Subject: Tender for driverless tow tractors, national postal service

We move mail in trains of wheeled carts through our sorting centres, and we can no longer staff the tow tractors. We want a compact, driverless, battery-powered tow tractor, and expect to call off 150 a year. Price and availability weigh equally in the award: a sound middle-class machine, not the cheapest.

It must tow 4,536 kg at 61 m/min on dry, level concrete. With that load it must stop within 1.5 m of an emergency stop. Over everything that sticks out, it may be 1,900 mm long, 950 mm wide and 1,400 mm high. Without its train it must be able to turn round in a dead end 3 m wide. Our workshop hoists allow 1,200 kg. People will step on any low part, so allow 1,000 N there.

It must run an eight-hour shift, towing the full load for half of it, on the batteries we own: 24 V, 450 Ah lead-acid, 380 kg, in trays 446 x 762 mm and 609 mm high with the lid, with a two-pole 175 A connector. Our changing carts draw the tray out level, along its 762 mm side. The carts have a drawbar eye of 64 mm inside diameter, made of 25 mm bar, 150 mm above the floor.

We can't cut or tape the floors, but you may fix things to walls and columns. The tractor travels forwards among pedestrians and must meet EN ISO 3691-4. Staff must be able to tow a dead one away, even with its battery out.

We tender spares separately, so tyres, bearings and seals must be obtainable from more than one source.

The designer's answer:

**1. What the train asks of the floor**

At 2 % rolling resistance the train needs 4,536 x 9.81 x 0.02 = 890 N. The truck, estimated at 900 kg, adds 177 N. Starting at 0.22 m/s² raises the hook pull to 1,900 N, and the total to about 2,280 N.

All of it must pass through the driven tyre. With the centre of mass estimated 563 mm ahead of the rear axle, a front wheel 993 mm ahead of that axle carries 900 x 563/993 = 510 kg, or 5,000 N. At a friction of about 0.65 it slips at 3,300 N. That skid is the load case for hook, head and frame.

**2. One steered drive wheel, with the battery behind it**

Two driven wheels beside the battery would also turn on the spot. But 762 mm of tray and two 80 mm wheels leave 28 mm of the permitted 950 mm for side plates, gaps and gearboxes, and the wheels would block the tray's way out. So one drive wheel steers under the nose, and two fixed wheels stand under the rear deck. Three wheels always touch the floor, so none needs springs.

The battery lies across the truck. The bay is open on both sides, and the safety controller, converter and distribution board sit above it on a shelf. The tray slides on two HDPE strips; at a friction of 0.2 the changing cart pulls 380 x 9.81 x 0.2 = 750 N. Tapered guides leave 3.5 mm on each side.

**3. Drive: 29.4:1 from an upright motor**

A 254 mm wheel turns at 76 rpm at 61 m/min. A helical pair of 20:111 and a bevel pair of 10:53 bring the motor to 2,250 rpm.

- Steady towing needs 1,067 N x 0.127 m = 135 N·m. The 8.4 N·m motor gives 222 N·m at the wheel after losses.
- Starting needs 290 N·m, against a peak of 395.
- A sideways skid bends the 40 mm wheel shaft at its inner bearing with about 600 N·m, which is 96 MPa. It is 42CrMo4.

The brake sits on the motor shaft, where 12 N·m is enough; at the wheel it would need 353 N·m. It gives 12 x 29.4/0.127 = 2,780 N at the tread, below the slip limit.

The ductile-iron gear case carries wheel load and pull through an oval neck of 148 x 82 mm and a basin floor up to 21 mm thick. I estimate 110 MPa there in a sideways skid, still to be tested.

**4. Steering: ±90°, with no offset**

The wheel's middle lies on the steering axis, so traction doesn't pull at the steering. Turning on the spot scrubs an 80 mm tread: 0.65 x 5,000 N x 0.02 m = 65 N·m. A 400 W servo motor, a 50:1 reducer and a 26:100 gear pair give 215 N·m. At 60°/s the servo runs at 1,920 rpm, below its 3,000.

A sealed slewing bearing of 200 x 310 mm takes the skid's moment of 3,300 x 0.371 = 1,220 N·m. Steel stops stand at 95°.

Six leads reach the turning head through two clamping glands, with a free loop of 590 mm between them. Full lock twists them about 150° a metre.

**5. A loose plate for the bearing seat**

Milling the seat into the welded chassis would put a 1.5 m frame on a boring mill for a recess 3 mm deep. Instead, a 20 mm drive plate is milled by itself, then dowelled and bolted on shims under a welded seat. The truck's weight presses the two together. The ring gear is 255 mm across and the plate's opening 260, so the drive unit, still without its motor, goes in from below.

**6. Seeing, stopping and being towed**

A navigation laser finds reflectors on walls, so the floor stays untouched. It stands on a mast of its own, which the covers don't touch, so removing them doesn't disturb its setting.

A safety scanner looks out through a slot 114 to 149 mm above the floor. The stop buttons act by two paths: safe torque off at both drives, and the contactor. Two-channel encoders watch speed and steering angle.

To tow a dead truck, a key switch releases the brake. With the battery out, a lever on the brake does so, and a screw holds it there.

A wheel that stopped at an angle would still need a trolley under the nose, so the steering motor's shaft ends on top in a 5 mm hexagon socket. With the front cover off and the truck standing, a hex driver with a 150 mm blade straightens the wheel, and sets it for each bend. Through 192:1 the scrub of 65 N·m takes 65/(192 x 0.88) = 0.38 N·m at the driver, and 90° takes 48 turns.

**7. Hitch**

A bought pintle hook takes the eye. It sits on a 15 mm adapter plate bolted to a 25 mm end plate, so another hook pattern changes only the adapter.

**8. Making 150 a year**

- Chassis: laser-cut S235 plates, tapped or drilled in jigs where needed, welded, then painted. Few bends are needed, and no stamping dies.
- Covers: 2 and 3 mm DC01, laser-cut, bent or rolled, powder-coated.
- Gear case: sand-cast round one core, then milled from three sides. A pattern pays at this volume, and a casting forms the oil space in one piece.
- Turntable: S355 plate. Motor pilot and dowel holes come from one set-up, because they fix the helical pair's centre distance of 87.1 mm.
- Gears: hobbed. The helical pair is case-hardened 16MnCr5, the ring gear tempered 42CrMo4.
- Shafts, sleeves and spacers: turned.
- Slides and guides: sawn HDPE with ramped ends.
- Bought: bevel set, bearings, seals, wheels, motors, reducer, brake, sensors, drives, computer, hook.

**9. Assembly and service**

1. Weld and paint the chassis, then bolt on the rear forks.
2. Bring in the drive plate from the front, level it and bolt it up.
3. Build gear case, wheel, slewing bearing and ring gear on the bench. Lift the unit in and screw it from above.
4. Lower in the motor with its brake and encoder, then the steering gearmotor. Shift its mount to set the backlash.
5. Fit the electrical panels, cables, mast and scanner.
6. Fit the operator panel and covers, battery and hook.

Front and rear covers come off separately. For tyre changes the truck hangs from four eyes, two ahead of the centre of mass and two behind it. It must be lowered onto stands before anyone reaches under it.

**10. Check against the brief**

- Towing 4,536 kg at 61 m/min: met by calculation, 135 N·m needed and 222 rated.
- Stop in 1.5 m: 2,780 N on 5,436 kg gives 0.51 m/s², so 1.0 m, plus 0.2 m for a 0.2 s delay. To be tested, also for the train pushing in a bend.
- Size: met without the flank and rear scanners required below, whose places within the limits are still to be checked. Length is 1,696 mm with the hook, width 837 mm over the side grilles, height 1,237 mm over the lamps.
- Turning in 3 m: met by geometry. The nose sweeps a circle of 2.65 m; the fields of all scanners must be narrowed for it and still cover that circle, which is to be tested.
- Mass of 1,200 kg: estimated at 900 kg, to be weighed.
- Stepping load: met on the hitch top, where 1,000 N on a 100 mm strip spanning 330 mm gives 50 MPa, and on the deck, which is as thick and spans less. The slotted bumper is to be tested.
- Eight-hour shift: 1.08 kW at the wheel, at 75 % efficiency for half the time, plus 0.13 kW for electronics, is 6.8 kWh. Driving without a train for the other half adds 0.18 kW x 4 h / 0.75 = 1.0 kWh, which makes 7.8 kWh. 80 % of the battery is 8.6 kWh. To be tested.
- Battery tray and drawbar eye: met. The connector's type is met too, but each battery needs a 250 A pole fuse, a plug with a loop handle, and leads that leave the tray beside the socket. The buyer has yet to agree to these changes, and to confirm that the changing carts suit a tray whose underside is 183 mm above the floor.
- Untouched floor: met.
- Towing a dead truck: met by calculation. With or without the battery, the brake can be released and the wheel turned by hand, at 0.38 N·m. Whether the wheel keeps its angle while it rolls is to be tested. The truck is drawn by its rear hook, which takes a bar with an eye at each end; that bar isn't in the model yet.
- EN ISO 3691-4: missed so far, and the rest is to be assessed. The slot lets out about 230° of the scanner's 270°, and nothing watches the rear. Someone beside the truck can thus be crushed against a wall as it turns on the spot, so before release further safety scanners must watch both flanks and the rear and block the turn while anyone is there. Their places, clear of the battery's way out and of the cart, and their inputs at the safety controller have to be worked out; the model still lacks these scanners.
- Spares: met for the seals and for the bearings of wheels and gears, which are standard sizes. Sources for tyres, the slewing bearing and the traction motor's sensor bearing are to be confirmed.
- Price: not costed.
- Availability: not shown; delivery times and expected downtime must be worked out for the tender.

Weak spots that stay open: the gear case clears the floor by only 25 mm, which suits level floors alone, so the buyer must be asked about sills on the routes; the operator panel hides part of the navigation laser's view to the rear, so the reflectors must be laid out for what it still sees; and the twisted leads need a life test.

design.py (build123d, millimetres) builds the pieces and their assembly, and ends with product, the parts list, where each made piece names the folder of its shop programs. Its other words: bodies: what moves as one, the first standing still; joins: how the copies of a body hold; joints: a tree, each at 0 in the pose drawn; stops: copies that meet at the end of a range; couples: gears, screws, belts and cables; rolls: how it runs on the floor; cables: drawn only; order: each copy with the way it comes from, and how far; show: about six seconds of the product at work; comes_out: pulls right out; along: threaded on before the wire is fixed; carries: the load of its use; yearly: how many are made in a year; spec: the ratings, loads, sizes and flows of such a product; drives: what moves each axis; unit: two parts of one bought reducer or screw; tolerances: datums, sizes and fits that matter, by piece. Part 1 of 5:

FILE: design.py
"""Compact tugger: a driverless three-wheeled tow tractor for cart trains of 4536 kg, with one cart on its hook.

X runs forward from the rear face of the deck, Y to the left, Z up from the floor.
"""
import math
from functools import cache

from build123d import *


# ---------------------------------------------------------------- body
WIDTH, HEIGHT, LENGTH = 813, 1237, 1500
HALF = WIDTH / 2
SKIRT = 35
DECK, DECK_R, FENDER_T = 276, 54, 10
TOWER_X, ROOF, ROOF_R = 378, 1158, 48
SEAM_X = 1020
SIDE_T = 12
INNER = HALF - SIDE_T
BAY_X, BAY_Z, BAY_R = (468, 978), (173, 972), 18  # the same opening on the left
LIFT_EYE, LIFT_EYE_D, LUG_T, LUG_W = (335, 1118), 26, 10, 100  # four eyes for 2 t shackles, two before and two behind the centre of mass
WALL_T, BACK_T, SHELF_T = 8, 6, 4  # floor, cross wall and front bulkhead; rear bulkhead; shelf
FLOOR_X = (TOWER_X + WALL_T, BAY_X[1])
CABINET_X = BAY_X[0] - BACK_T
BULKHEAD_X = BAY_X[1] + WALL_T
SHELF_Z = BAY_Z[1] + 2 * SHELF_T
RAIL_T = 10
BLOCK_HALF, BLOCK_TOP = 175, 344
END_T, END_HALF, END_TOP, END_R = 25, 158, 327, 12

# Lift-off cover over the cabinet and the roof
COVER_T, COVER_GAP = 2, 2
COVER_FOOT, COVER_STEP, COVER_TAB = 351, 374, 327
LATCH_Y, LATCH_Z, LATCH_FACE, LATCH_CUT, LATCH_DEEP = 275, 954, (96, 35), (86, 28), 20
LATCH_PIVOT, LATCH_SHAFT, LATCH_SQUARE, LATCH_OPEN = 28, 12, 8, 90
PAWL_T, PAWL_PAD, PAWL_PEG, PAWL_WASHER = 4, 22, 10, (15, 5.3, 2)
STOP_T, STOP_W, STOP_TOP = 6, 40, 1100
KEEPER_DEEP, KEEPER_Z = 13, (LATCH_Z - 48, LATCH_Z + PAWL_PEG / 2 + 1)
LEDGE_W, LEDGE_X = 25, 440
TONGUE_Y, TONGUE_W, TONGUE_PLAY, TONGUE_FLARE = 230, 60, 0.8, (18, 36)

# Nose
NOSE_T, NOSE_R, NOSE_SKIRT = 8, 72, 30
CORNER_X, FRONT_HALF = 1422, 240  # bowed front
BUMPER_TOP, CHEEK_X = 300, 1295
SLOT_X, SLOT_Z = 1243, (114, 149)
SLOPE_X, SLOPE, SLOPE_R = 1135, 43, 20
VENT_AT, VENT_SIZE, VENT_T, VENT_HOLE, VENT_PITCH = (1174, 708), 160, 12, 115, 140
FAN_SIZE, FAN_T, FAN_PITCH, GUARD_T = 120, 38, 105, 1
SIDE_SCREWS_U, SIDE_SCREWS_DEEP = (30, 180), 25
SILL_HALF, SILL_Z, SILL_SCREWS_Y, SILL_SCREW_Z = 200, (272, 335), (-180, 0, 180), 318
STRIP_X, STRIP_Z, STRIP_T = (1280, 1312), (310, 940), 6
COVER_HOLE = 7.5  # M6 with room for the weldment's tolerance
SLOT_FLOOR_T, SWING_R = 6, 200
PANEL_T, PANEL_GAP, PANEL_FLANGE, PANEL_FLANGE_U = 3, 2, 42, (14, 196)  # slotted shims fill the gap at the side screws
CLEAT_LEG, CLEAT_W, CLEAT_Y, CLEAT_SCREW_Z = 45, 80, 150, 795
LAMP_X, LAMP_Y, LAMP_D, LAMP_BASE = 1075, 338, 52, 42
PANEL_HOLE = 22.5  # IEC 60947-5-1 mounting hole for 22 mm devices
# Places on the sloped panel (down the slope, across)
SCREEN_U, SCREEN_FACE, SCREEN_CUT, SCREEN_PITCH = 140, (210, 280), (166, 236), (188, 258)
STOP_BUTTONS = [(110, -300), (110, 300)]
KEY_AT, START_AT, RESET_AT, ANTENNA_AT, OVERRIDE_AT = (250, -300), (250, 200), (250, 260), (330, -220), (110, 200)
LASER_X, LASER_Z, LASER_T, LASER_HOLE_U, LASER_DOWEL = 1430, 950, 8, 268, (4, 12)
MAST_X, MAST_TUBE, MAST_PLAY = 1450, (60, 40, 3, 6), 3  # EN 10219 tube: deep, wide, wall, corner
MAST_STUDS, FOOT_LIFT, FOOT_T, FOOT_RIM = [(1398, 0), (1466, -48), (1466, 48)], 12, 8, 18
SENSOR_SIZE, SENSOR_BODY, SENSOR_HIGH, SENSOR_PITCH = 104, 92, 152, 70  # scanner and navigation laser
SCANNER_X, SCANNER_TOP, SCANNER_T, SCANNER_SCREWS = 1428, 248, 6, (35, 208)
SCANNER_JACKS, JACK_L = [(32, 0), (-28, -16), (-28, 16)], 12
PENDANT_AT, PENDANT_TURN, PENDANT_SIZE = (915, 265), 48, (150, 72, 26)

# Hitch
ADAPTER_T, ADAPTER_HALF, ADAPTER_Z, ADAPTER_R = 15, 77, (82, 290), 10
ADAPTER_BOLTS = [(y, z) for y in (-59, 59) for z in (106, 266)]
HOOK_X, HOOK_BASE_T = -END_T - ADAPTER_T, 13
HOOK_BOLTS = [(y, 174 + z) for y in (-43, 43) for z in (-22.25, 22.25)]  # 3 3/8 x 1 3/4 inch pintle pattern
THROAT, THROAT_R, HORN_R, HORN_TIP = (-130, 170), 32, 17, 183
HOOK_PIVOT, HOOK_LOCK, JAW_HALF, JAW_OPEN = (-88, 200), (-126, 227), 15, 90
EYE_BORE, EYE_R, DRAWBAR_SWING = 64, 12.5, 107
EYE_AT = (THROAT[0] - EYE_BORE / 2 - EYE_R, 0, THROAT[1] - THROAT_R + EYE_R + 0.1)

# Battery
BATTERY_SIZE, BATTERY_WALL, CELL_TOP = (446, 762, 606), 5, 550
LIFT_SLOT, LIFT_Z, LIFT_NOTCH = (95, 38), 564, (28, 12)  # notch for the hook: across, above the slot's middle
GUIDE_SIZE, GUIDE_RAMP, GUIDE_Z = (45, 770, 45), (60, 15), 390  # the front guide keeps the plug's way open
REAR_GUIDE_SIZE, REAR_GUIDE_RAMP = (12, 784, 45), (40, 4)
BATTERY_X = (BAY_X[0] + REAR_GUIDE_SIZE[0] + BAY_X[1] - GUIDE_SIZE[0]) / 2
SLIDE_SIZE, SLIDE_RAMP, SLIDE_X = (60, 766, 10), (50, 7), (BATTERY_X - 185, BATTERY_X + 185)  # ramp: long, deep
BAR_SCREWS_Y, BAR_SINK = (-300, 0, 300), 1  # the heads lie under the sliding faces
RETAINER_T, RETAINER_W, RETAINER_TOP, RETAINER_TOE = 10, 265, 255, (30, 28)
TAB_X, TAB_W, TAB_DEEP, TAB_PLAY = 90, 50, 55, 1
RETAINER_Y = INNER - (RETAINER_T + TAB_PLAY) / 2
WINDOW_Y, WINDOW_Z, WINDOW_R, WINDOW_LAP = (-386, -240), (418, 730), 12, 30
POCKET_X, POCKET_Z, PLUG_PLATE_T = 1032, (404, 750), 5
PLUG_Y, PLUG_Z, PLUG_SIZE, PLUG_LAP, PLUG_CLEAR = -205, 590, (25, 56, 80), 20, 5  # SB175 pattern
HANDLE_Y, HANDLE_HIGH, HANDLE_BAR, HANDLE_ARM = (-402, -345), (30, 104), 8, 40  # at the tip, at the root
PLUG_X = BAY_X[1] - PLUG_CLEAR - HANDLE_BAR - PLUG_SIZE[0] / 2
LEAD_D, LEAD_PITCH, SOCKET_PITCH, SOCKET_BORE = 11, 24, 28.6, (11, 5.5)
NOTCH_Y, NOTCH_W = -245, 40  # where the leads leave the tray
BUNG_Y, BUNG_Z, BUNG_D = 360, 240, 18
GROMMET_Y, GROMMET_HOLE = -105, 64

# ---------------------------------------------------------------- rear wheels
CASTOR_X, CASTOR_Y, CASTOR_PITCH = 197, 303, (133, 86)
CASTOR_PLATE, LEG_T, LEG_GAP, LEG_HALF, LEG_NOSE = (170, 124, 15), 10, 90, 44, 30
REAR_D, REAR_W, REAR_TREAD = 152, 76, 12
REAR_BEARING = (25, 62, 17)  # 6305
REAR_SEAT = REAR_BEARING[1] - 0.02  # ISO 286 N7
AXLE_D, AXLE_HEAD = 24.98, (38, 8)
SLEEVE_D, SLEEVE_BORE = 32, 25.2
SLEEVE_L, SPACER_L = REAR_W - 2 * REAR_BEARING[2], (LEG_GAP - REAR_W) / 2
BIG_WASHER, SMALL_WASHER, END_THREAD = (45, 13, 12), (34, 9, 8), 22

# ---------------------------------------------------------------- drive unit
STEER_X, STEER_RANGE, STEER_STOP = 1190, 90, 95
WHEEL_D, WHEEL_W, TREAD_T, WHEEL_WEB = 254, 80, 23, 15
WHEEL_Z = WHEEL_D / 2
WHEEL_PILOT, WHEEL_PCD, WHEEL_BOLTS = 50, 82, 5
HELIX_M, HELIX, MOTOR_TEETH, INPUT_TEETH = 1.25, 20, 20, 111
BEVEL_M, PINION_TEETH, CROWN_TEETH, BEVEL_FACE, BEVEL_SHIFT = 3, 10, 53, 26, 0.45
BACKLASH = 0.12
OFFSET = HELIX_M * (MOTOR_TEETH + INPUT_TEETH) / 2 / math.cos(math.radians(HELIX))
DRIVE_RATIO = INPUT_TEETH / MOTOR_TEETH * CROWN_TEETH / PINION_TEETH
WHEEL_BEARING, PINION_BEARING, SEAL = (40, 68, 19), (30, 55, 17), (45, 65, 8)  # 32008, 32006, DIN 3760
WHEEL_SHOULDER, PINION_SHOULDER = 61, 49  # bores behind the cups, which leave the cages free
CUP_SEAT = WHEEL_BEARING[1] - 0.04  # ISO 286 P7
# Stations along the wheel shaft, from the middle of the wheel
FLANGE_Y, FLANGE_D = (-12, 4), 110
SNOUT_Y, INNER_Y, CROWN_Y, OUTER_Y, CASE_FACE = 8, 22, 58, 120, 130
CONE_END = OUTER_Y + WHEEL_BEARING[2]
SHAFT_END = CONE_END - 1
# DIN 988 shims, chosen on assembly, set the bevel mesh and the preload of the wheel bearings
SHIM, PINION_SHIM, CROWN_SHIM = 0.5, (30, 42), (40, 50)
SHAFT_D, SHAFT_SPACER = WHEEL_BEARING[0] + 0.01, (50, 40.2, CROWN_Y - SHIM - INNER_Y - WHEEL_BEARING[2])
CROWN_KEY, INPUT_KEY, MOTOR_KEY, BRAKE_KEY = (12, 8, 50), (8, 7, 22), (4, 4, 18), (6, 6, 16)  # DIN 6885 A
STEER_KEY, SERVO_KEY, SERVO_SHAFT = (6, 6, 28), (5, 5, 16), 14
TACHO_KEY, ENCODER_KEY = (4, 4, 25), (3, 3, 16)
KEY_DEPTHS = {3: (1.8, 1.4), 4: (2.5, 1.8), 5: (3, 2.3), 6: (3.5, 2.8), 8: (4, 3.3), 12: (5, 3.3)}  # in the shaft, in the hub
CROWN_KEY_Y = (CROWN_Y + OUTER_Y) / 2
# Gear case
SNOUT_R, CHAMBER_R, CASE_WALL, REGISTER_D, CASE_FLANGE_R = 46, 83, 8, 170, 102
NECK, NECK_FOOT, NECK_BLEND, OIL_WAY_X, OIL_WAY_D = (74, 41), 165, 8, 52, 20
BASIN_Y, BASIN_R, BASIN_WALL, BASIN_FLANGE_R = 70, 98, 10, 122
BASIN_UNDER, BASIN_FLOOR, CASE_TOP = 263, 284, 334
SPOT_Z, SPOT_D = BASIN_FLOOR - 2, 98
LEVEL_AT, LEVEL_BOSS = (0, 186, 308), 28  # filled with 80W-90 until it runs out here, the lower quarter of the input gear dips
LID_T, LID_BOSS, LID_END, LID_PCD, LID_SCREWS = 12, 84, 168, 186, 8
CORD, GROOVE_W, GROOVE_DEEP = 3, 4, 2.3  # ISO 3601 O-rings, squeezed 20 to 25 %
LID_RING, BASIN_RING, MOTOR_RING = 165, 202, 62
LID_GROOVE_D, DRAIN_AT, DRAIN_RING = 165.2, (73, 0), (16, 12.2, 1.5)
CARTRIDGE_D, CARTRIDGE_FOOT, CARTRIDGE_FLANGE, CARTRIDGE_PCD = 65, 216, (96, 8), 82
COLLAR_D, COLLAR_Z, PINION_SPACER_D = 38, (209, 214), 35
CASE_PCD, CASE_THREAD, LID_THREAD = 224, 16, 15
GEAR_Z, GEAR_FACE, GEAR_BORE, GEAR_HUB = 308, 20, 24, (40, 8, 1.5)
MOTOR_PINION_FACE, MOTOR_PINION_BORE = 22, 12
# Turntable, slewing bearing and ring gear
TABLE_T, TABLE_BOSS, TABLE_THREAD, MOTOR_PILOT = 20, 3, 13, 50
CAM_R, CAM_HALF = 193, 49  # the sector spans more than one side's whole travel
BREATHER_ANGLE, BREATHER_D, BREATHER_L = 60, 12, 150
SLEW_BORE, SLEW_SPLIT, SLEW_D, SLEW_H, SLEW_STEP = 200, 246, 310, 30, 4
SLEW_IN_PCD, SLEW_OUT_PCD, SLEW_SCREWS, SLEW_RECESS = 222, 286, 8, 3
SLEW_Z = CASE_TOP + TABLE_T
PLATE_Z, PLATE_T, PLATE_HALF, PLATE_FRONT, PLATE_HOLE = SLEW_Z + SLEW_H + SLEW_STEP - SLEW_RECESS, 20, 205, 195, 260
PLATE_TOP = PLATE_Z + PLATE_T
GUSSET_Y, GUSSET_T, GUSSET_Z = 215, 12, (150, 720)
SEAT_T, SEAT_SHIM, SEAT_FRONT, SEAT_OPENING = 15, 2, 150, (-158, 170)  # opening: its back, half its width
SEAT_Z = PLATE_TOP + SEAT_SHIM
SEAT_BOLTS = [(x, y) for x in (-150, 120) for y in (-188, 188)]
SEAT_DOWELS, SEAT_DOWEL, SEAT_DOWEL_HOLE = [(-178, y) for y in (-110, 110)], (10, 32), 10.2
DOWEL_GRIP = 0.01  # ISO 286 m6, in the plate's reamed hole
RING_M, RING_TEETH, STEER_TEETH, RING_FACE, RING_BORE, RING_HUB, RING_H = 2.5, 100, 26, 20, 190, 242, 59
RING_Z = SLEW_Z + SLEW_H
MESH_Z = RING_Z + RING_H - RING_FACE
MESH_R, MESH_AT = RING_M * (RING_TEETH + STEER_TEETH) / 2, 45
STEER_FACE, STEER_BORE, STEER_HUB, REDUCTION = 22, 20, (40, 12, 1.5), 50
POST, MOUNT_HOLE = (24, 11, 50), 12  # the mounts shift on their screws to set the backlash
POSTS = [(0, -62), (0, 62), (60, 0)]
MOUNT_NOTCH = (-14, 42)  # leaves the key's way to the slewing screws open
MOUNT_Z, MOUNT_T, SENSOR_PLATE_T = PLATE_TOP + POST[2], 12, 5
REDUCER_PILOT, REDUCER_PCD, REDUCER_H, SERVO_PCD, SERVO_H = 60, 76, 100, 90, 125
HAND_END, HAND_KEY = 10, (5, 8)  # rear end of the steering motor's shaft, and its hexagon socket: across flats, deep
ENCODER_PILOT, ENCODER_PCD, ENCODER_SHAFT, ENCODER_PLUG_Z = 36, 48, 10, 36
SENSOR_GEAR_FACE, SENSOR_GEAR_HUB, SENSOR_GEAR_Z = 12, (30, 9), MESH_Z + 2
END_STOP, END_STOP_R = (36, 17, 50), 176
HOME_L, HOME_GAP, HOME_Z, HOME_NUT = 60, 2, CASE_TOP + TABLE_T / 2, (17, 4)  # nut: across flats, high
HOME_R, HOME_T, HOME_W, HOME_FOOT, HOME_SCREWS = 212, 4, 36, 35, [(23, -9), (23, 9)]
# Traction motor, brake and encoder
MOTOR_Z, MOTOR_D, MOTOR_H, MOTOR_FLANGE, MOTOR_PCD = SLEW_Z + TABLE_BOSS, 150, 247, (186, 14), 168
BRAKE_D, BRAKE_H, BRAKE_PCD, BRAKE_HUB, BRAKE_POST = 130, 55, 112, 21, (12, 2)  # post: across, deep in its seat
RELEASE_ANGLE, RELEASE_Z, RELEASE_TILT, RELEASE_PIN = -15, 34, 8, 10  # the lever faces the front cover, beside the mast and between two motor screws
YOKE_R, YOKE_T, YOKE_W = 68, 3, 16
HOLD_X, HOLD_LUG, HOLD_L, HOLD_GAP, HOLD_TURNS = 54, (26, 36), 30, 1, 8
BRAKE_Z = MOTOR_Z + MOTOR_H
TACHO_Z, TACHO_PITCH, TACHO_SHAFT = BRAKE_Z + BRAKE_H, 82, 12
TACHO_D, TACHO_BODY, TACHO_HUB, TACHO_COLLAR = 56, (2, 42), 20, (23, 49)  # collar: across, top
COUPLING_T, COUPLING_W, COUPLING_RING, COUPLING_Z, COUPLING_TAB = 0.4, 14, (60, 70), 10, (31, 26)  # tab: from the axis, top
PAD_Y, PAD_SCREWS = -MOTOR_D / 2 - 6, [(-20, MOTOR_H - 20), (20, MOTOR_H - 20)]
LEAD_BRACKET_Z, LEAD_BRACKET_T, LEAD_BRACKET_W = 762, 5, 80

# ---------------------------------------------------------------- electrics
HEAT_Y, HEAT_Z, HEAT_T = (-228, 300), (735, 1040), 10
HEAT_X = BULKHEAD_X + HEAT_T
INVERTER_AT, INVERTER_SIZE = (0, 945), (180, 140, 66)
AMPLIFIER_AT, AMPLIFIER_SIZE = (195, 900), (140, 170, 50)
CONTACTOR_AT, CONTACTOR_SIZE = (-160, 960), (60, 120, 66)
FUSE_AT, FUSE_SIZE = (-160, 815), (60, 130, 26)
STEER_FUSE_AT, STEER_FUSE_SIZE = (-92, 815), (30, 90, 22)
ARM_Z, ARM_T, ARM_W, ARM_FOOT, ARM_X, ARM_GLAND_Z = 850, 4, 100, 65, 1150, 905
GLAND_D, GLAND_HOLE, GLAND_FLATS, GLAND_THREAD, GLAND_HIGH = 50, 50.5, 55, 14, 35  # EN 62444, M50 x 1.5
GLAND_WAYS = {"U": (-11, -5.5, 9), "V": (0, -5.5, 9), "W": (11, -5.5, 9), "speed": (-10, 6, 6), "brake": (0, 9, 5), "encoder": (10, 6, 6)}  # across, up, diameter
HORN_AT, HORN_SIZE = (310, 560), (110, 40, 4)
COMPUTER_AT, COMPUTER_SIZE = (20, 720), (280, 180, 60)
RADIO_AT, RADIO_SIZE = (-200, 740), (110, 110, 36)
TRAY_X, TRAY_Y, TRAY_T = (620, 940), (-340, 280), 6
TRAY_TOP = SHELF_Z + TRAY_T
CONVERTER_AT, CONVERTER_SIZE = (780, -255), (210, 100, 44)
RAIL_AT, RAIL_L, SAFETY_SIZE = (800, 150), 220, (100, 156, 60)  # EN 60715 rail, 35 x 7.5
BOARD_AT, BOARD_SIZE, BOARD_INSET, STANDOFF_L = (780, -95), (110, 160, 1.6), 5, 16
BOARD_PLUGS = {"horn": (44, 55), "left lamp": (44, 33), "screen": (44, 11), "laser": (44, -11), "fan": (44, -33), "right lamp": (44, -55),
               "safety": (-44, 55), "computer": (-44, 22), "radio": (-44, -18), "supply": (-44, -52)}
HARNESS_Z, HARNESS_SLOT = 1085, (580, 40)
TIE_T, TIE_HALF, TIE_REACH, TIE_LEG, TIE_TOP, TIE_PITCH, TIE_SCREW = 4, 280, 32, 30, HARNESS_Z - 10.5, 20, (110, 1031)
CLIP_R, CLIP_REACH, CLIP_T = 4.5, 12, 1.6
# Cables on the gussets' outer faces: the side, the P-clip where they come down, and the one where they run forward
CLIP_RUNS = {"scanner": (1, (1102, 600), (1300, 440)), "home": (1, (1052, 630), (1270, HOME_Z)), "angle": (-1, (1052, 630), (1220, MOUNT_Z + SENSOR_PLATE_T + ENCODER_PLUG_Z))}
STRAP_AT = (700, 90)

# ---------------------------------------------------------------- cart
CART_X, CART_SIZE, CART_TOP, CART_CORNER = -1570, (1380, 1240, 56), 306, 60
CART_TUBES, CART_TUBE = (-610, -260, 260, 610), (57, 27)
CART_AXLES, CART_WHEEL, CART_TRACK = (-2030, -1180), (224, 56), 1156
BEAM_Z, BEAM_HALF = (143, 203), 116
COUPLER_X, COUPLER_LUGS = -2335, (300, 180, 128)

# ---------------------------------------------------------------- standard parts
PITCH = {3: 0.5, 4: 0.7, 5: 0.8, 6: 1, 8: 1.25, 10: 1.5, 12: 1.75, 16: 2}
CORE = {3: 2.5, 4: 3.3, 5: 4.2, 6: 5, 8: 6.8, 10: 8.5, 12: 10.2, 16: 14}
CLEAR = {3: 3.4, 4: 4.5, 5: 5.5, 6: 6.6, 8: 9, 10: 11, 12: 13.5, 16: 17.5}
CAP_HEAD = {3: (5.5, 2.5), 4: (7, 3), 5: (8.5, 4), 6: (10, 5), 8: (13, 6), 10: (16, 8), 12: (18, 10), 16: (24, 14)}  # across, key
BUTTON_HEAD = {4: (7.6, 2.2, 2.5), 5: (9.5, 2.75, 3), 6: (10.5, 3.3, 4)}  # across, high, key
HEX_HEAD = {8: (13, 5.3), 10: (16, 6.4), 12: (18, 7.5), 16: (24, 10)}  # across flats, high
SUNK_HEAD = 2.24  # ISO 10642, times the thread
CLINCH_HOLE, STANDOFF_D = 8.7, 4.2
MAST_NUT, GLAND_NUT = (16, 8.4), (60, 8)  # across flats, high
BORE_LEAD = 0.5

X, Y, Z = Vector(1, 0, 0), Vector(0, 1, 0), Vector(0, 0, 1)
BOTH = (-1, 1)
CUT = Mode.SUBTRACT
ON_END = (Align.CENTER, Align.CENTER, Align.MIN)


# ================================================================ patterns and features
def seat(at, way, x=None):
    """A place at a point, with its Z along a direction."""
    return Plane(origin=at, z_dir=way, x_dir=x).location


def spot(place, x=0, y=0, z=0):
    return (place * Pos(x, y, z)).position


def polar(r, angle):
    return r * math.cos(math.radians(angle)), r * math.sin(math.radians(angle))


def ring_of(count, pcd, start=0, about=(0, 0)):
    return [(about[0] + x, about[1] + y) for x, y in (polar(pcd / 2, start + k * 360 / count) for k in range(count))]


def grid_of(dx, dy, about=(0, 0)):
    return [(about[0] + i * dx / 2, about[1] + j * dy / 2) for i in BOTH for j in BOTH]


def span(size, mid=0):
    return mid - size / 2, mid + size / 2


def corners(xs, ys, r=0):
    return [(xs[0], ys[0], r), (xs[1], ys[0], r), (xs[1], ys[1], r), (xs[0], ys[1], r)]


def at_z(z, points):
    return [(x, y, z) for x, y in points]


def at_x(x, points):
    return [(x, y, z) for y, z in points]


def at_y(y, points):
    return [(x, y, z) for x, z in points]


def outline(points, plane=Plane.XY):
    """A sketch through corners (u, v) or (u, v, radius)."""
    flat = [p[:2] for p in points]
    if sum(a[0] * b[1] - b[0] * a[1] for a, b in zip(flat, flat[1:] + flat[:1])) < 0:
        flat.reverse()
    with BuildSketch(plane) as s:
        Polygon(*flat, align=None)
        for u, v, r in (p for p in points if len(p) > 2 and p[2]):
            fillet(s.vertices().sort_by_distance((u, v, 0))[0], r)
    return s.sketch


def slot(length, width, about, plane):
    with BuildSketch(plane) as s:
        with Locations(about):
            SlotOverall(length, width)
    return s.sketch


def inset(line, by):
    """An open line of corners, moved to its left; the radii follow."""
    ways = [(Vector(*b[:2]) - Vector(*a[:2])).normalized() for a, b in zip(line, line[1:])]
    moved = []
    for p, before, after in zip(line, ways[:1] + ways, ways + ways[-1:]):
        q = Vector(*p[:2]) + Z.cross(before + after) * (by / (1 + before.dot(after)))
        moved.append((q.X, q.Y, p[2] - math.copysign(by, before.cross(after).Z) if len(p) > 2 and p[2] else 0))
    return moved


def bent(line, t, plane=Plane.XY):
    """The section of a bent sheet that lies to the left of a line of corners."""
    return outline(list(line) + inset(line, t)[::-1], plane)


def half_section(points):
    """A sketch of (radius, z) corners to revolve about Z."""
    return outline(points, Plane.XZ)


def block(xs, ys, zs, mode=Mode.ADD):
    with Locations((min(xs), min(ys), min(zs))):
        Box(*(abs(b - a) for a, b in (xs, ys, zs)), align=Align.MIN, mode=mode)


def rods(spots, way, d, length, mode=Mode.ADD):
    with Locations(*[seat(p, way) for p in spots]):
        Cylinder(d / 2, length, align=ON_END, mode=mode)


def holes(spots, way, d, depth):
    rods(spots, way, d, depth, CUT)


def blind_holes(spots, way, d, depth):
    """Drilled holes that end in the drill's point."""
    holes(spots, way, d, depth)
    with Locations(*[seat(Vector(p) + way * depth, way) for p in spots]):
        Cone(d / 2, 0, d / 2 / math.tan(math.radians(59)), align=ON_END, mode=CUT)


def tapped_holes(spots, way, d, depth):
    holes(spots, way, d, depth)
    blind_holes(spots, way, CORE[d], depth + 2 * PITCH[d])


def sunk_holes(spots, way, d, depth, sink=0):
    mouth = SUNK_HEAD * d + 2 * sink
    holes(spots, way, CLEAR[d], depth)
    with Locations(*[seat(p, way) for p in spots]):
        Cone(mouth / 2, CLEAR[d] / 2, (mouth - CLEAR[d]) / 2, align=ON_END, mode=CUT)


def face_groove(at, r):
    """An O-ring's groove of middle radius r in a face that looks up."""
    revolve(Pos(*at) * half_section(corners(span(GROOVE_W, r), (-GROOVE_DEEP, 0))), Axis(at, Z), mode=CUT)


def lead_in(at, way, d, size):
    with Locations(seat(at, way)):
        Cone(d / 2 + size, d / 2, size, align=ON_END, mode=CUT)


def hexagon(flats, z):
    with BuildSketch(Plane.XY.offset(z)) as s:
        RegularPolygon(flats / 2, 6, major_radius=False)
    return s.sketch


def keyseat(d, key, z):
    """A round-ended seat in a shaft along Z, on its +X side."""
    floor = Plane(origin=(d / 2 - KEY_DEPTHS[key[0]][0], 0, z), x_dir=Z, z_dir=X)
    extrude(slot(key[2], key[0], (0, 0), floor), key[1], mode=CUT)


def key_place(d, key, z):
    return seat((d / 2 - KEY_DEPTHS[key[0]][0], 0, z), X, Z)


def keyway_top(bore, key):
    return bore / 2 + KEY_DEPTHS[key[0]][1]


def keyed_bore(bore, key, zs):
    """A bore along Z with a lead-in at each end and a keyway on +X."""
    r, lead = bore / 2, BORE_LEAD
    revolve(half_section([(0, zs[0]), (r + lead, zs[0]), (r, zs[0] + lead), (r, zs[1] - lead), (r + lead, zs[1]), (0, zs[1])]), Axis.Z, mode=CUT)
    block((0, keyway_top(bore, key)), span(key[0]), zs, CUT)


def flank(module, teeth, shift=0, helix=0, addendum=1):
    """(radius, half angle of the tooth) from root to tip of a 20 degree involute."""
    lean = math.cos(math.radians(helix))
    pressure = math.atan(math.tan(math.radians(20)) / lean)
    pitch = module * teeth / 2 / lean
    base, root, tip = pitch * math.cos(pressure), pitch + module * (shift - addendum - 0.25), pitch + module * (shift + addendum)
    thick = module * (math.pi / 2 + 2 * shift * math.tan(math.radians(20))) / lean - BACKLASH
    half = lambda r: thick / 2 / pitch + math.tan(pressure) - pressure - math.tan(a := math.acos(min(base / r, 1))) + a
    foot = max(base, root)
    return [(r, half(r)) for r in ([root] if root < base else []) + [foot, (foot + tip) / 2, tip]]


def gear_section(module, teeth, z, helix=0, turn=0):
    """A gear's outline with a tooth on +X."""
    side, step, edges = flank(module, teeth, helix=helix), 2 * math.pi / teeth, []
    for k in range(teeth):
        at = lambda r, a: Vector(*polar(r, math.degrees(k * step + a) + turn), z)
        up, down = [at(r, -a) for r, a in side], [at(r, a) for r, a in side[::-1]]
        edges += [Edge.make_line(*up[:2])] * (len(side) > 3) + [Edge.make_three_point_arc(*up[-3:]), Edge.make_three_point_arc(up[-1], at(side[-1][0], 0), down[0])]
        edges += [Edge.make_three_point_arc(*down[:3])] + [Edge.make_line(*down[-2:])] * (len(side) > 3)
        edges.append(Edge.make_three_point_arc(down[-1], at(side[0][0], step / 2), at(side[0][0], step - side[0][1])))
    return Face(Wire(edges))


def helical_teeth(teeth, face, helix):
    """A helical wheel about z = 0; a positive helix is right-handed."""
    twist = math.degrees(face * math.sin(math.radians(helix)) / (HELIX_M * teeth / 2))
    return Solid.extrude_linear_with_rotation(gear_section(HELIX_M, teeth, -face / 2, abs(helix), -twist / 2), (0, 0, 0), (0, 0, face), twist)


def bevel_teeth(teeth, mate, shift):
    """The teeth of a bevel wheel whose apex is the origin, and the (radius, z) of its root at toe and heel."""
    cone, reach = math.atan2(teeth, mate), BEVEL_M * math.hypot(teeth, mate) / 2
    side = flank(BEVEL_M, teeth / math.cos(cone), shift, addendum=0.85)
    side = [(side[0][0] - 0.6, side[0][1]), *side]
    line = Vector(math.sin(cone), 0, math.cos(cone))
    on_back = lambda r, a: Vector(*polar(r * math.cos(cone), math.degrees(a / math.cos(cone))), reach / math.cos(cone) - r * math.sin(cone))
    rays = [on_back(r, -a) for r, a in side] + [on_back(r, a) for r, a in side[::-1]]
    ends = (reach - BEVEL_FACE, reach)
    tooth = Solid.make_loft([Wire.make_polygon([p * (s / p.dot(line)) for p in rays]) for s in ends], ruled=True)
    root = on_back(side[1][0], 0)
    return [tooth.rotate(Axis.Z, k * 360 / teeth) for k in range(teeth)], [(root.X * s / reach, root.Z * s / reach) for s in (ends[0] - 1, ends[1] + 1)]


def feet(size):
    """Fixing holes of a flanged unit."""
    return grid_of(size[0] - 16, size[1] - 16)


def ears(size, about=(0, 0)):
    """Fixing holes of a unit with a lug at each end of its longer side."""
    return [(about[0] + s * (size[0] / 2 - 8) * (size[0] > size[1]), about[1] + s * (size[1] / 2 - 8) * (size[0] <= size[1])) for s in BOTH]


def moved(points, by):
    return [(x + by[0], y + by[1]) for x, y in points]


# ================================================================ places
TAN_SLOPE = math.tan(math.radians(SLOPE))
DOWN_SLOPE = Vector(math.cos(math.radians(SLOPE)), 0, -math.sin(math.radians(SLOPE)))
PANEL_PLANE = Plane(origin=(SLOPE_X, 0, ROOF), x_dir=DOWN_SLOPE, z_dir=DOWN_SLOPE.cross(Y))
PANEL = PANEL_PLANE.location
NOSE_PLAN = [(SEAM_X, -HALF), (CORNER_X, -HALF, NOSE_R), (LENGTH, -FRONT_HALF, NOSE_R), (LENGTH, FRONT_HALF, NOSE_R), (CORNER_X, HALF, NOSE_R), (SEAM_X, HALF)]
NOSE_INSIDE = inset(NOSE_PLAN, NOSE_T)
NOSE_INNER, FRONT_X = HALF - NOSE_T, LENGTH - NOSE_T
SIDE_SCREWS = [(p.X, p.Z) for p in (spot(PANEL, u, 0, -SIDE_SCREWS_DEEP) for u in SIDE_SCREWS_U)]
SILL_SCREWS = [(y, SILL_SCREW_Z) for y in SILL_SCREWS_Y]
SCANNER_HOLES = [(s * SCANNER_SCREWS[0], SCANNER_SCREWS[1]) for s in BOTH]
CLEAT_SCREWS = [(s * CLEAT_Y, CLEAT_SCREW_Z) for s in BOTH]
LASER, LASER_DOWELS = Pos(LASER_X, 0, LASER_Z), ring_of(2, SENSOR_PITCH, 90)
SENSOR_HOLES = grid_of(SENSOR_PITCH - 20, SENSOR_PITCH)
FOOT_Z = PLATE_TOP + FOOT_LIFT
MAST_Z = (FOOT_Z + FOOT_T, LASER_Z - LASER_T)
MAST_HOLES = moved(MAST_STUDS, (-STEER_X, 0))
SCANNER = seat((SCANNER_X, 0, SCANNER_TOP), -Z, X)
ROOF_DEVICES = [(LAMP_X, -LAMP_Y), (LAMP_X, LAMP_Y), (LAMP_X, 0)]
SLOPE_DEVICES = [*STOP_BUTTONS, KEY_AT, START_AT, RESET_AT, ANTENNA_AT, OVERRIDE_AT]
LAMPS, SOCKET = [Pos(x, y, ROOF) for x, y in ROOF_DEVICES[:2]], Pos(*ROOF_DEVICES[2], ROOF)
LATCHES = [seat((TOWER_X, s * LATCH_Y, LATCH_Z), -X, Y * s) for s in BOTH]
LEVERS = [q * Pos(LATCH_PIVOT, 0, 0) for q in LATCHES]
VENTS = [seat((VENT_AT[0], s * HALF, VENT_AT[1]), Y * s, X * -s) for s in BOTH]
FAN = seat((VENT_AT[0], -NOSE_INNER, VENT_AT[1]), Y, -X)
PENDANT = Pos(*PENDANT_AT, ROOF) * Rot(0, 0, PENDANT_TURN)
BATTERY = Pos(BATTERY_X, 0, BAY_Z[0] + SLIDE_SIZE[2])
PLUG = seat((PLUG_X, PLUG_Y, PLUG_Z), -Y, X)
SOCKET_HOLES = [(s * SOCKET_PITCH / 2, -35) for s in BOTH]
PLUG_SCREWS = [(p.Y, p.Z) for p in (spot(PLUG, 0, *q) for q in SOCKET_HOLES)]
WINDOW_SCREWS = [(y, z) for y in (WINDOW_Y[0] + 16, WINDOW_Y[1] - 16) for z in (POCKET_Z[0] - WINDOW_LAP, POCKET_Z[1] + WINDOW_LAP)]
GUIDE_SCREWS = [(y, GUIDE_Z) for y in BAR_SCREWS_Y]
SLIDE_SCREWS = [(x, y) for x in SLIDE_X for y in BAR_SCREWS_Y]
REAR_GUIDE, GUIDE = seat((BAY_X[0], 0, GUIDE_Z), X, Z), seat((BAY_X[1], 0, GUIDE_Z), -X, Z)

CASTORS = [Pos(CASTOR_X, s * CASTOR_Y, REAR_D / 2) for s in BOTH]
REAR_AXLES = [c * seat((0, 0, 0), Y * -s, X) for s, c in zip(BOTH, CASTORS)]
CASTOR_TOP = DECK - FENDER_T - CASTOR_PLATE[2] - REAR_D / 2
FORK_HALF = LEG_GAP / 2 + LEG_T

HEAD = Pos(STEER_X, 0, 0)
AXLE = seat((STEER_X, 0, WHEEL_Z), Y, -Z)
LAYSHAFT = HEAD * Pos(0, OFFSET, 0) * Rot(0, 0, 90)
GEAR_FOOT, GEAR_TOP = GEAR_Z - GEAR_FACE / 2 - GEAR_HUB[1], GEAR_Z + GEAR_FACE / 2
CONE_BACKS = (COLLAR_Z[1] + SHIM, GEAR_FOOT)  # the pinion's bearings stand back to back, their load centres 68 apart
CUP_BACKS = (CONE_BACKS[0] + PINION_BEARING[2], CONE_BACKS[1] - PINION_BEARING[2])
CARTRIDGE_HOLES = ring_of(4, CARTRIDGE_PCD, 45)
BREATHER_AT = polar(MOTOR_PCD / 2, BREATHER_ANGLE)
CASE_SCREWS = ring_of(6, CASE_PCD, 0, (0, BASIN_Y))
CASE_DOWELS, DOWEL_POSITION = ring_of(2, CASE_PCD, 20, (0, BASIN_Y)), 0.03
BASIN_GROOVE_R, MOTOR_GROOVE_R = (BASIN_RING + GROOVE_W) / 2, (MOTOR_RING + CORD) / 2
LID_HOLES = ring_of(LID_SCREWS, LID_PCD, 180 / LID_SCREWS)
MOTOR_HOLES, BRAKE_HOLES = ring_of(6, MOTOR_PCD, 30), ring_of(3, BRAKE_PCD, 60)
SLEW_IN, SLEW_OUT = ring_of(SLEW_SCREWS, SLEW_IN_PCD), ring_of(SLEW_SCREWS, SLEW_OUT_PCD, 180 / SLEW_SCREWS)
STEERING, SENSING = (Rot(0, 0, s * MESH_AT) * Pos(MESH_R, 0, 0) for s in (1, -1))
POST_HOLES = [(p.X, p.Y) for p in [spot(STEERING, *q) for q in POSTS] + [spot(SENSING, *q) for q in POSTS[:2]]]
REDUCER = HEAD * STEERING * Pos(0, 0, MOUNT_Z + MOUNT_T)
SERVO = REDUCER * Pos(0, 0, REDUCER_H)
ENCODER = HEAD * SENSING * Pos(0, 0, MOUNT_Z + SENSOR_PLATE_T)
PINION_DROP = MESH_Z - MOUNT_Z - MOUNT_T
END_STOPS = [polar(END_STOP_R, 90 + s * (STEER_STOP + CAM_HALF + math.degrees(math.asin(END_STOP[0] / 2 / END_STOP_R)))) for s in BOTH]
HOMING = Rot(0, 0, 90 - CAM_HALF)  # straight ahead, the sector's front corner stands before the home switch
HOME_BRACKET, HOME = HEAD * HOMING * Pos(HOME_R, 0, PLATE_Z), HEAD * HOMING * seat((CAM_R + HOME_GAP, 0, HOME_Z), X, Y)
HOME_HOLES = [(p.X, p.Y) for p in (spot(HOMING, HOME_R + x, y) for x, y in HOME_SCREWS)]
RELEASE = HEAD * Rot(0, 0, RELEASE_ANGLE) * Pos(0, 0, BRAKE_Z + RELEASE_Z)
HOLD_OFF = RELEASE * Pos(HOLD_X, 0, BRAKE_H - RELEASE_Z + HOLD_GAP + HOLD_L)
TACHO = HEAD * Pos(0, 0, TACHO_Z)

on_heat_plate = lambda at: seat((HEAT_X, *at), X, Y)
INVERTER, AMPLIFIER, CONTACTOR, FUSE, STEER_FUSE = map(on_heat_plate, (INVERTER_AT, AMPLIFIER_AT, CONTACTOR_AT, FUSE_AT, STEER_FUSE_AT))
HEAT_SCREWS = [(y, z) for y in (HEAT_Y[0] + 15, HEAT_Y[1] - 15) for z in (HEAT_Z[0] + 15, HEAT_Z[1] - 15)]
ARM_SCREWS = [(s * (ARM_W / 2 - 15), ARM_Z - ARM_FOOT + 18) for s in BOTH]
ARM_GLAND, HEAD_GLAND = seat((ARM_X + ARM_T, 0, ARM_GLAND_Z), X, Y), seat((STEER_X, 0, LEAD_BRACKET_Z), Z, -Y)
TIE_SCREWS = [(s * TIE_SCREW[0], TIE_SCREW[1]) for s in BOTH]
POWER_SCREWS = (moved(feet(INVERTER_SIZE), INVERTER_AT) + moved(feet(AMPLIFIER_SIZE), AMPLIFIER_AT) + ears(CONTACTOR_SIZE, CONTACTOR_AT) + ears(FUSE_SIZE, FUSE_AT)
                + ears(STEER_FUSE_SIZE, STEER_FUSE_AT) + ARM_SCREWS + TIE_SCREWS)
GUSSET_FACE = GUSSET_Y + GUSSET_T
CLIPS = [seat((x, s * GUSSET_FACE, z), Y * s, way) for s, *spots in CLIP_RUNS.values() for (x, z), way in zip(spots, (X, Z))]
CLIP_SCREWS = sorted({(round(p.X - BULKHEAD_X), round(p.Z)) for p in (spot(clip, CLIP_REACH) for clip in CLIPS)})
HORN = seat((BULKHEAD_X, *HORN_AT), X, Y)
COMPUTER, RADIO = (seat((CABINET_X, *at), -X, -Y) for at in (COMPUTER_AT, RADIO_AT))
CABINET_SCREWS = moved(feet(COMPUTER_SIZE), COMPUTER_AT) + moved(feet(RADIO_SIZE), RADIO_AT)
TRAY_SCREWS = [(x, y) for x in (TRAY_X[0] + 15, TRAY_X[1] - 15) for y in (TRAY_Y[0] + 15, TRAY_Y[1] - 15)]
CONVERTER, RAIL = Pos(*CONVERTER_AT, TRAY_TOP), Pos(*RAIL_AT, TRAY_TOP)
RAIL_SCREWS = [(0, s * (RAIL_L / 2 - 12)) for s in BOTH]
BOARD = Pos(*BOARD_AT, SHELF_Z + STANDOFF_L)
BOARD_HOLES = grid_of(BOARD_SIZE[0] - 2 * BOARD_INSET, BOARD_SIZE[1] - 2 * BOARD_INSET)
CART_WHEELS = [seat((x, s * CART_TRACK / 2, CART_WHEEL[0] / 2), Y) for x in CART_AXLES for s in BOTH]
FLANGE_T = 4  # mounting flange of the bought electrical units


# ================================================================ welded chassis
def make_side_plate():
    with BuildPart() as p:
        extrude(outline([(0, SKIRT), (SEAM_X, SKIRT), (SEAM_X, ROOF), (TOWER_X, ROOF, ROOF_R), (TOWER_X, DECK, 4), (0, DECK, DECK_R)], Plane.XZ), SIDE_T / 2, both=True)
        extrude(outline(corners(BAY_X, BAY_Z, BAY_R), Plane.XZ), SIDE_T, both=True, mode=CUT)
    return p.part


def make_left_fender():
    """Its origin lies under the castor's middle line."""
    with BuildPart() as p:
        extrude(bent([(TOWER_X, DECK), (0, DECK, DECK_R), (0, SKIRT)], FENDER_T, Plane.XZ.offset(CASTOR_Y - BLOCK_HALF)), INNER - BLOCK_HALF, dir=Y)
        sunk_holes(at_z(DECK, grid_of(*CASTOR_PITCH, (CASTOR_X, 0))), -Z, 10, FENDER_T)
    return p.part


def make_right_fender():
    with BuildPart() as p:
        add(make_left_fender())
        mirror(about=Plane.XZ, mode=Mode.REPLACE)
    return p.part


def make_hitch_cheek():
    with BuildPart() as p:
        block((RAIL_T, TOWER_X), span(RAIL_T), (SKIRT, BLOCK_TOP - RAIL_T))
    return p.part


def make_hitch_back():
    with BuildPart() as p:
        block((0, RAIL_T), span(2 * BLOCK_HALF), (SKIRT, BLOCK_TOP - RAIL_T))
    return p.part


def make_hitch_top():
    with BuildPart() as p:
        block((0, TOWER_X), span(2 * BLOCK_HALF), (-RAIL_T, 0))
    return p.part


def make_end_plate():
    with BuildPart() as p:
        extrude(outline(corners(span(2 * END_HALF), (SKIRT, END_TOP), END_R), Plane.YZ), -END_T)
        holes(at_x(0, ADAPTER_BOLTS), -X, 16, END_T)
    return p.part


def make_cross_wall():
    """Closes the tower under the cover, and takes the hitch block's pull into the rails."""
    with BuildPart() as p:
        extrude(outline(corners((-INNER, INNER), (SKIRT, COVER_STEP - COVER_GAP)), Plane.YZ), WALL_T)
        extrude(outline(corners(span(2 * COVER_TAB + 4 * COVER_GAP), (COVER_FOOT - 2 * COVER_GAP, COVER_STEP + 20), 4), Plane.YZ), WALL_T, mode=CUT)
    return p.part


def make_floor_rail():
    with BuildPart() as p:
        block(FLOOR_X, span(RAIL_T), (SKIRT, BAY_Z[0] - WALL_T))
        holes(at_y(-RAIL_T / 2, [STRAP_AT]), Y, 6, RAIL_T)
    return p.part


def make_battery_floor():
    with BuildPart() as p:
        block(FLOOR_X, (-INNER, INNER), (-WALL_T, 0))
        for x, y in grid_of(2 * TAB_X, 2 * RETAINER_Y, (BATTERY_X, 0)):
            block(span(TAB_W + TAB_PLAY, x), span(RETAINER_T + TAB_PLAY, y), (-WALL_T, 0), CUT)
        holes(at_z(0, SLIDE_SCREWS), -Z, 6, WALL_T)
    return p.part


def make_retainer_cheek():
    """Under the floor, a retainer's tabs stand between it and the side plate.."""
    with BuildPart() as p:
        block(span(RETAINER_W), span(RETAINER_T), (WALL_T - TAB_DEEP, 0))
    return p.part


def make_rear_bulkhead():
    with BuildPart() as p:
        block((0, BACK_T), (-INNER, INNER), (BAY_Z[0], SHELF_Z - SHELF_T))
        holes(at_x(0, GUIDE_SCREWS), X, 6, BACK_T)
        holes(at_x(0, CABINET_SCREWS), X, 5, BACK_T)
    return p.part


def make_shelf():
    with BuildPart() as p:
        block((CABINET_X, BAY_X[1]), (-INNER, INNER), (-SHELF_T, 0))
        holes(at_z(0, TRAY_SCREWS), -Z, 4, SHELF_T)
    return p.part


def make_front_bulkhead():
    with BuildPart() as p:
        block((0, WALL_T), (-INNER, INNER), (SKIRT, ROOF - COVER_T))
        extrude(outline(corners(WINDOW_Y, WINDOW_Z, WINDOW_R), Plane.YZ), WALL_T, mode=CUT)
        holes([(0, GROMMET_Y, PLUG_Z)], X, GROMMET_HOLE, WALL_T)
        extrude(slot(*HARNESS_SLOT, (0, HARNESS_Z), Plane.YZ), WALL_T, mode=CUT)
        holes([(0, s * BUNG_Y, BUNG_Z) for s in BOTH], X, BUNG_D, WALL_T)
        holes([(0, s * LIFT_EYE[0], LIFT_EYE[1]) for s in BOTH], X, LIFT_EYE_D, WALL_T)
        holes(at_x(0, GUIDE_SCREWS + WINDOW_SCREWS + PLUG_SCREWS + HEAT_SCREWS), X, 6, WALL_T)
        holes(at_x(0, ears(HORN_SIZE, HORN_AT)), X, 5, WALL_T)
    return p.part


def make_lifting_lug():
    """A rear lifting eye, under the lift-off cover."""
    high = ROOF - COVER_T - STOP_T - SHELF_Z
    with BuildPart() as p:
        extrude(outline([(0, 0), (0, high), (-LUG_W, high, 30), (-LUG_W, 0)], Plane.YZ), LUG_T / 2, both=True)
        holes([(-LUG_T / 2, LIFT_EYE[0] - INNER, LIFT_EYE[1] - SHELF_Z)], X, LIFT_EYE_D, LUG_T)
    return p.part


def make_drive_seat():
    """Welded from above to bulkhead and gussets."""
    back, half = SEAT_OPENING
    side = [(BULKHEAD_X - STEER_X, GUSSET_Y), (SEAT_FRONT, GUSSET_Y), (SEAT_FRONT, half, 10), (back, half, 30)]
    with BuildPart() as p:
        extrude(outline(side + [(q[0], -q[1], *q[2:]) for q in side[::-1]]), SEAT_T)
        holes(at_z(0, SEAT_BOLTS), Z, CLEAR[12], SEAT_T)
        holes(at_z(0, SEAT_DOWELS), Z, SEAT_DOWEL_HOLE, SEAT_T)
    return p.part


def make_gusset():
    with BuildPart() as p:
        reach = STEER_X + PLATE_FRONT - 30 - BULKHEAD_X
        extrude(outline([(0, GUSSET_Z[0]), (30, GUSSET_Z[0], 10), (reach, PLATE_Z - 20, 10), (reach, PLATE_TOP + 20, 10), (30, GUSSET_Z[1], 10), (0, GUSSET_Z[1])], Plane.XZ), GUSSET_T / 2, both=True)
        holes(at_y(-GUSSET_T / 2, CLIP_SCREWS), Y, 5, GUSSET_T)
    return p.part


def make_cover_stop():
    """The cover bears on its rear face and the latch's pawl on its front face."""
    edge, floor = -STOP_W / 2, KEEPER_DEEP - STOP_W / 2
    foot = COVER_STEP - COVER_GAP
    with BuildPart() as p:
        extrude(outline([(edge, foot), (-edge, foot), (-edge, STOP_TOP), (edge, STOP_TOP), (edge, KEEPER_Z[1]), (floor, KEEPER_Z[1], 3), (floor, KEEPER_Z[0], 3), (edge, KEEPER_Z[0])], Plane.YZ), STOP_T / 2, both=True)
    return p.part


def make_roof_ledge():
    with BuildPart() as p:
        block((0, BAY_X[1] - LEDGE_X), span(LEDGE_W), (-STOP_T, 0))
    return p.part

def make_nose_shell():
    """Bumper and both sides of the nose in one rolled plate, with the scanner's slot round its front."""
    cheek_top = ROOF - (CHEEK_X - SLOPE_X) * TAN_SLOPE
    with BuildPart() as p:
        extrude(bent(NOSE_PLAN, NOSE_T), ROOF)
        extrude(outline([(SEAM_X, NOSE_SKIRT), (LENGTH + 10, NOSE_SKIRT), (LENGTH + 10, BUMPER_TOP), (CHEEK_X, BUMPER_TOP, 4), (CHEEK_X, cheek_top),
                         (SLOPE_X, ROOF, SLOPE_R), (SEAM_X, ROOF)], Plane.XZ), WIDTH, both=True, mode=Mode.INTERSECT)
        extrude(slot(2 * (LENGTH - SLOT_X), SLOT_Z[1] - SLOT_Z[0], (LENGTH, sum(SLOT_Z) / 2), Plane.XZ), WIDTH, both=True, mode=CUT)
        holes(at_y(-HALF, [VENT_AT]), Y, VENT_HOLE, WIDTH)
        holes(at_y(-HALF, grid_of(VENT_PITCH, VENT_PITCH, VENT_AT)), Y, 4, WIDTH)
        holes(at_y(-HALF, grid_of(FAN_PITCH, FAN_PITCH, VENT_AT)), Y, 4, NOSE_T)
        holes(at_y(-HALF, SIDE_SCREWS), Y, COVER_HOLE, WIDTH)
        sunk_holes(at_x(LENGTH, SCANNER_HOLES), -X, 6, NOSE_T)
    return p.part


def make_front_sill():
    """Stands up behind the bumper for the front cover's screws.."""
    with BuildPart() as p:
        extrude(outline(corners(span(2 * SILL_HALF), SILL_Z, 6), Plane.YZ), -NOSE_T)
        holes(at_x(0, SILL_SCREWS), -X, 6, NOSE_T)
    return p.part


def make_cheek_strip():
    """Backs the seam between the nose's side and the front cover.."""
    with BuildPart() as p:
        extrude(outline(corners(STRIP_X, STRIP_Z, 6), Plane.XZ), STRIP_T / 2, both=True)
    return p.part


def make_slot_floor():
    """Stiffens the bumper under the slot, on each side of the scanner.."""
    with BuildPart() as p:
        extrude(outline([(SLOT_X - 20, -NOSE_INNER), *NOSE_INSIDE[1:3], (FRONT_X, -SENSOR_SIZE + 30), (STEER_X + SWING_R, -SENSOR_SIZE + 30, 10),
                         (STEER_X + SWING_R, -SWING_R, 10), (SLOT_X - 20, -NOSE_INNER + 60, 10)]), SLOT_FLOOR_T / 2, both=True)
    return p.part


# ================================================================ covers and brackets
def make_rear_cover():
    with BuildPart() as p:
        extrude(bent([(SEAM_X - COVER_GAP, ROOF), (TOWER_X, ROOF, ROOF_R), (TOWER_X, COVER_FOOT)], COVER_T, Plane.XZ), INNER - COVER_GAP, both=True)
        for s in BOTH:
            block(span(10, TOWER_X), (s * COVER_TAB, s * HALF), (COVER_FOOT, COVER_STEP), CUT)
            block(span(10, TOWER_X), span(LATCH_CUT[0], s * LATCH_Y), span(LATCH_CUT[1], LATCH_Z), CUT)
    return p.part


def make_cover_tongue():
    """Its flared tip finds the cross wall and draws the cover's foot home.."""
    step, (flare, tip) = WALL_T - COVER_T + TONGUE_PLAY, TONGUE_FLARE
    with BuildPart() as p:
        extrude(bent([(0, 65), (0, 30, 2 * COVER_T), (step, 10, COVER_T), (step, -15, 2 * COVER_T), (step + flare, -15 - tip)], COVER_T, Plane.XZ), TONGUE_W / 2, both=True)
    return p.part


def make_front_cover():
    """Draws off forward by itself, and lays open the drive unit and the power panel; its top edge follows the sloped panel."""
    edge, half = CHEEK_X + COVER_GAP, NOSE_INNER + COVER_GAP + COVER_T
    _, (corner, _, r), *front, _, _ = inset(NOSE_PLAN, NOSE_T - COVER_T)
    with BuildPart() as form:
        extrude(outline([(edge, -half), (corner, -half, r), *front, (corner, half, r), (edge, half)], Plane.XY.offset(BUMPER_TOP + COVER_GAP)), ROOF)
        split(bisect_by=PANEL_PLANE, keep=Keep.BOTTOM)
    skin = Shell([f for f in form.faces() if abs(f.normal_at().Z) < 0.01 and f.normal_at().X > -0.5])
    with BuildPart() as p:
        add(Solid.thicken(skin, -COVER_T))
        holes(at_x(FRONT_X, SILL_SCREWS + CLEAT_SCREWS), X, COVER_HOLE, COVER_T)
    return p.part


def make_panel_cleat():
    """Spot-welded under the panel's lower edge."""
    knee = Vector(FRONT_X, 0, ROOF - (FRONT_X - SLOPE_X) * TAN_SLOPE - PANEL_T / DOWN_SLOPE.X)
    tip = knee - DOWN_SLOPE * CLEAT_LEG
    with BuildPart() as p:
        extrude(bent([(FRONT_X, knee.Z - CLEAT_LEG), (FRONT_X, knee.Z, 2 * PANEL_T), (tip.X, tip.Z)], PANEL_T, Plane.XZ), CLEAT_W / 2, both=True)
        holes([(FRONT_X, 0, CLEAT_SCREW_Z)], -X, CLINCH_HOLE, PANEL_T)
    return p.part


def make_operator_panel():
    """The roof strip with the lamps, and the slope with screen and buttons; it draws off up the slope and leaves the laser's mast standing."""
    half, t, into = NOSE_INNER - PANEL_GAP, PANEL_T, -PANEL_PLANE.z_dir
    knee = spot(PANEL, PANEL_FLANGE_U[0])
    with BuildPart() as form:
        extrude(outline([(knee.X, -half), *inset(NOSE_PLAN, NOSE_T + PANEL_GAP)[1:-1], (knee.X, half)]), ROOF)
        split(bisect_by=PANEL_PLANE, keep=Keep.BOTTOM)
    with BuildPart() as p:
        extrude(bent([(knee.X, knee.Z), (SLOPE_X, ROOF, SLOPE_R), (SEAM_X, ROOF)], t, Plane.XZ), half, both=True)
        extrude(form.faces().filter_by(PANEL_PLANE)[0], t, dir=into)
        for s in BOTH:
            relief = corners((PANEL_FLANGE_U[0] - t, PANEL_FLANGE_U[1] + t), (s * (half - 3 * t), s * HALF))
            extrude(outline(relief, PANEL_PLANE), t, dir=into, mode=CUT)
        across = Plane(origin=knee, x_dir=Y, z_dir=DOWN_SLOPE)
        extrude(bent([(half, -PANEL_FLANGE), (half, 0, 2 * t), (-half, 0, 2 * t), (-half, -PANEL_FLANGE)], t, across), PANEL_FLANGE_U[1] - PANEL_FLANGE_U[0])
        holes(at_y(-HALF, SIDE_SCREWS), Y, CLINCH_HOLE, WIDTH)
        holes(at_z(ROOF, ROOF_DEVICES), -Z, PANEL_HOLE, t)
        extrude(outline(corners(span(SCREEN_CUT[0], SCREEN_U), span(SCREEN_CUT[1]), 3), PANEL_PLANE), t, dir=into, mode=CUT)
        mast_u = (MAST_X - MAST_TUBE[0] / 2 - MAST_PLAY - SLOPE_X) / DOWN_SLOPE.X
        extrude(outline(corners((mast_u, LENGTH), span(MAST_TUBE[1] + 2 * MAST_PLAY), 4), PANEL_PLANE), t, dir=into, mode=CUT)
        for spots, d in ((SLOPE_DEVICES + [(LASER_HOLE_U, 0)], PANEL_HOLE), (grid_of(*SCREEN_PITCH, (SCREEN_U, 0)), CLEAR[4])):
            holes([spot(PANEL, *q) for q in spots], into, d, t)
    return p.part


def make_mast_foot():
    """It is levelled between nuts on three studs.."""
    (rear, _), _, (front, half) = moved(MAST_STUDS, (-MAST_X, 0))
    side = [(rear - FOOT_RIM, FOOT_RIM, 12), (0, half + FOOT_RIM, 12), (MAST_TUBE[0] / 2 + 6, half + FOOT_RIM, 12)]
    with BuildPart() as p:
        extrude(outline(side + [(x, -y, r) for x, y, r in side[::-1]]), FOOT_T)
        holes(at_z(0, [(rear, 0), (front, -half), (front, half), (0, 0)]), Z, CLEAR[10], FOOT_T)  # the middle one vents the tube
    return p.part


def make_laser_mast():
    """Stands on the drive plate and passes the operator panel without touching it.."""
    deep, wide, wall, r = MAST_TUBE
    with BuildPart() as p:
        with BuildSketch():
            RectangleRounded(deep, wide, r)
            RectangleRounded(deep - 2 * wall, wide - 2 * wall, r - wall, mode=CUT)
        extrude(amount=MAST_Z[1] - MAST_Z[0])
    return p.part


def make_laser_bracket():
    """The mast's head."""
    half = SENSOR_SIZE / 2
    with BuildPart() as p:
        extrude(outline(corners((-half, half + 4), span(SENSOR_SIZE), 10)), -LASER_T)
        holes(at_z(0, SENSOR_HOLES), -Z, CLEAR[5], LASER_T)
        holes(at_z(0, LASER_DOWELS), -Z, LASER_DOWEL[0], LASER_T)
    return p.part


def make_scanner_bracket():
    """The scanner hangs upside down from it, levelled by three jack screws.."""
    top = SCANNER_TOP + SCANNER_T
    with BuildPart() as p:
        extrude(bent([(FRONT_X, SCANNER_SCREWS[1] - 18), (FRONT_X, top, 2 * SCANNER_T), (SCANNER_X - 38, top)], SCANNER_T, Plane.XZ), SENSOR_SIZE / 2, both=True)
        holes(at_x(FRONT_X, SCANNER_HOLES), -X, 6, SCANNER_T)
        holes([spot(SCANNER, *q) for q in SENSOR_HOLES], Z, CLEAR[5], SCANNER_T)
        holes([spot(SCANNER, *q) for q in SCANNER_JACKS], Z, 5, SCANNER_T)
    return p.part


def make_adapter_plate():
    with BuildPart() as p:
        extrude(outline(corners(span(2 * ADAPTER_HALF), ADAPTER_Z, ADAPTER_R), Plane.YZ), ADAPTER_T)
        holes(at_x(0, ADAPTER_BOLTS), X, CLEAR[16], ADAPTER_T)
        holes(at_x(0, HOOK_BOLTS), X, 12, ADAPTER_T)
    return p.part
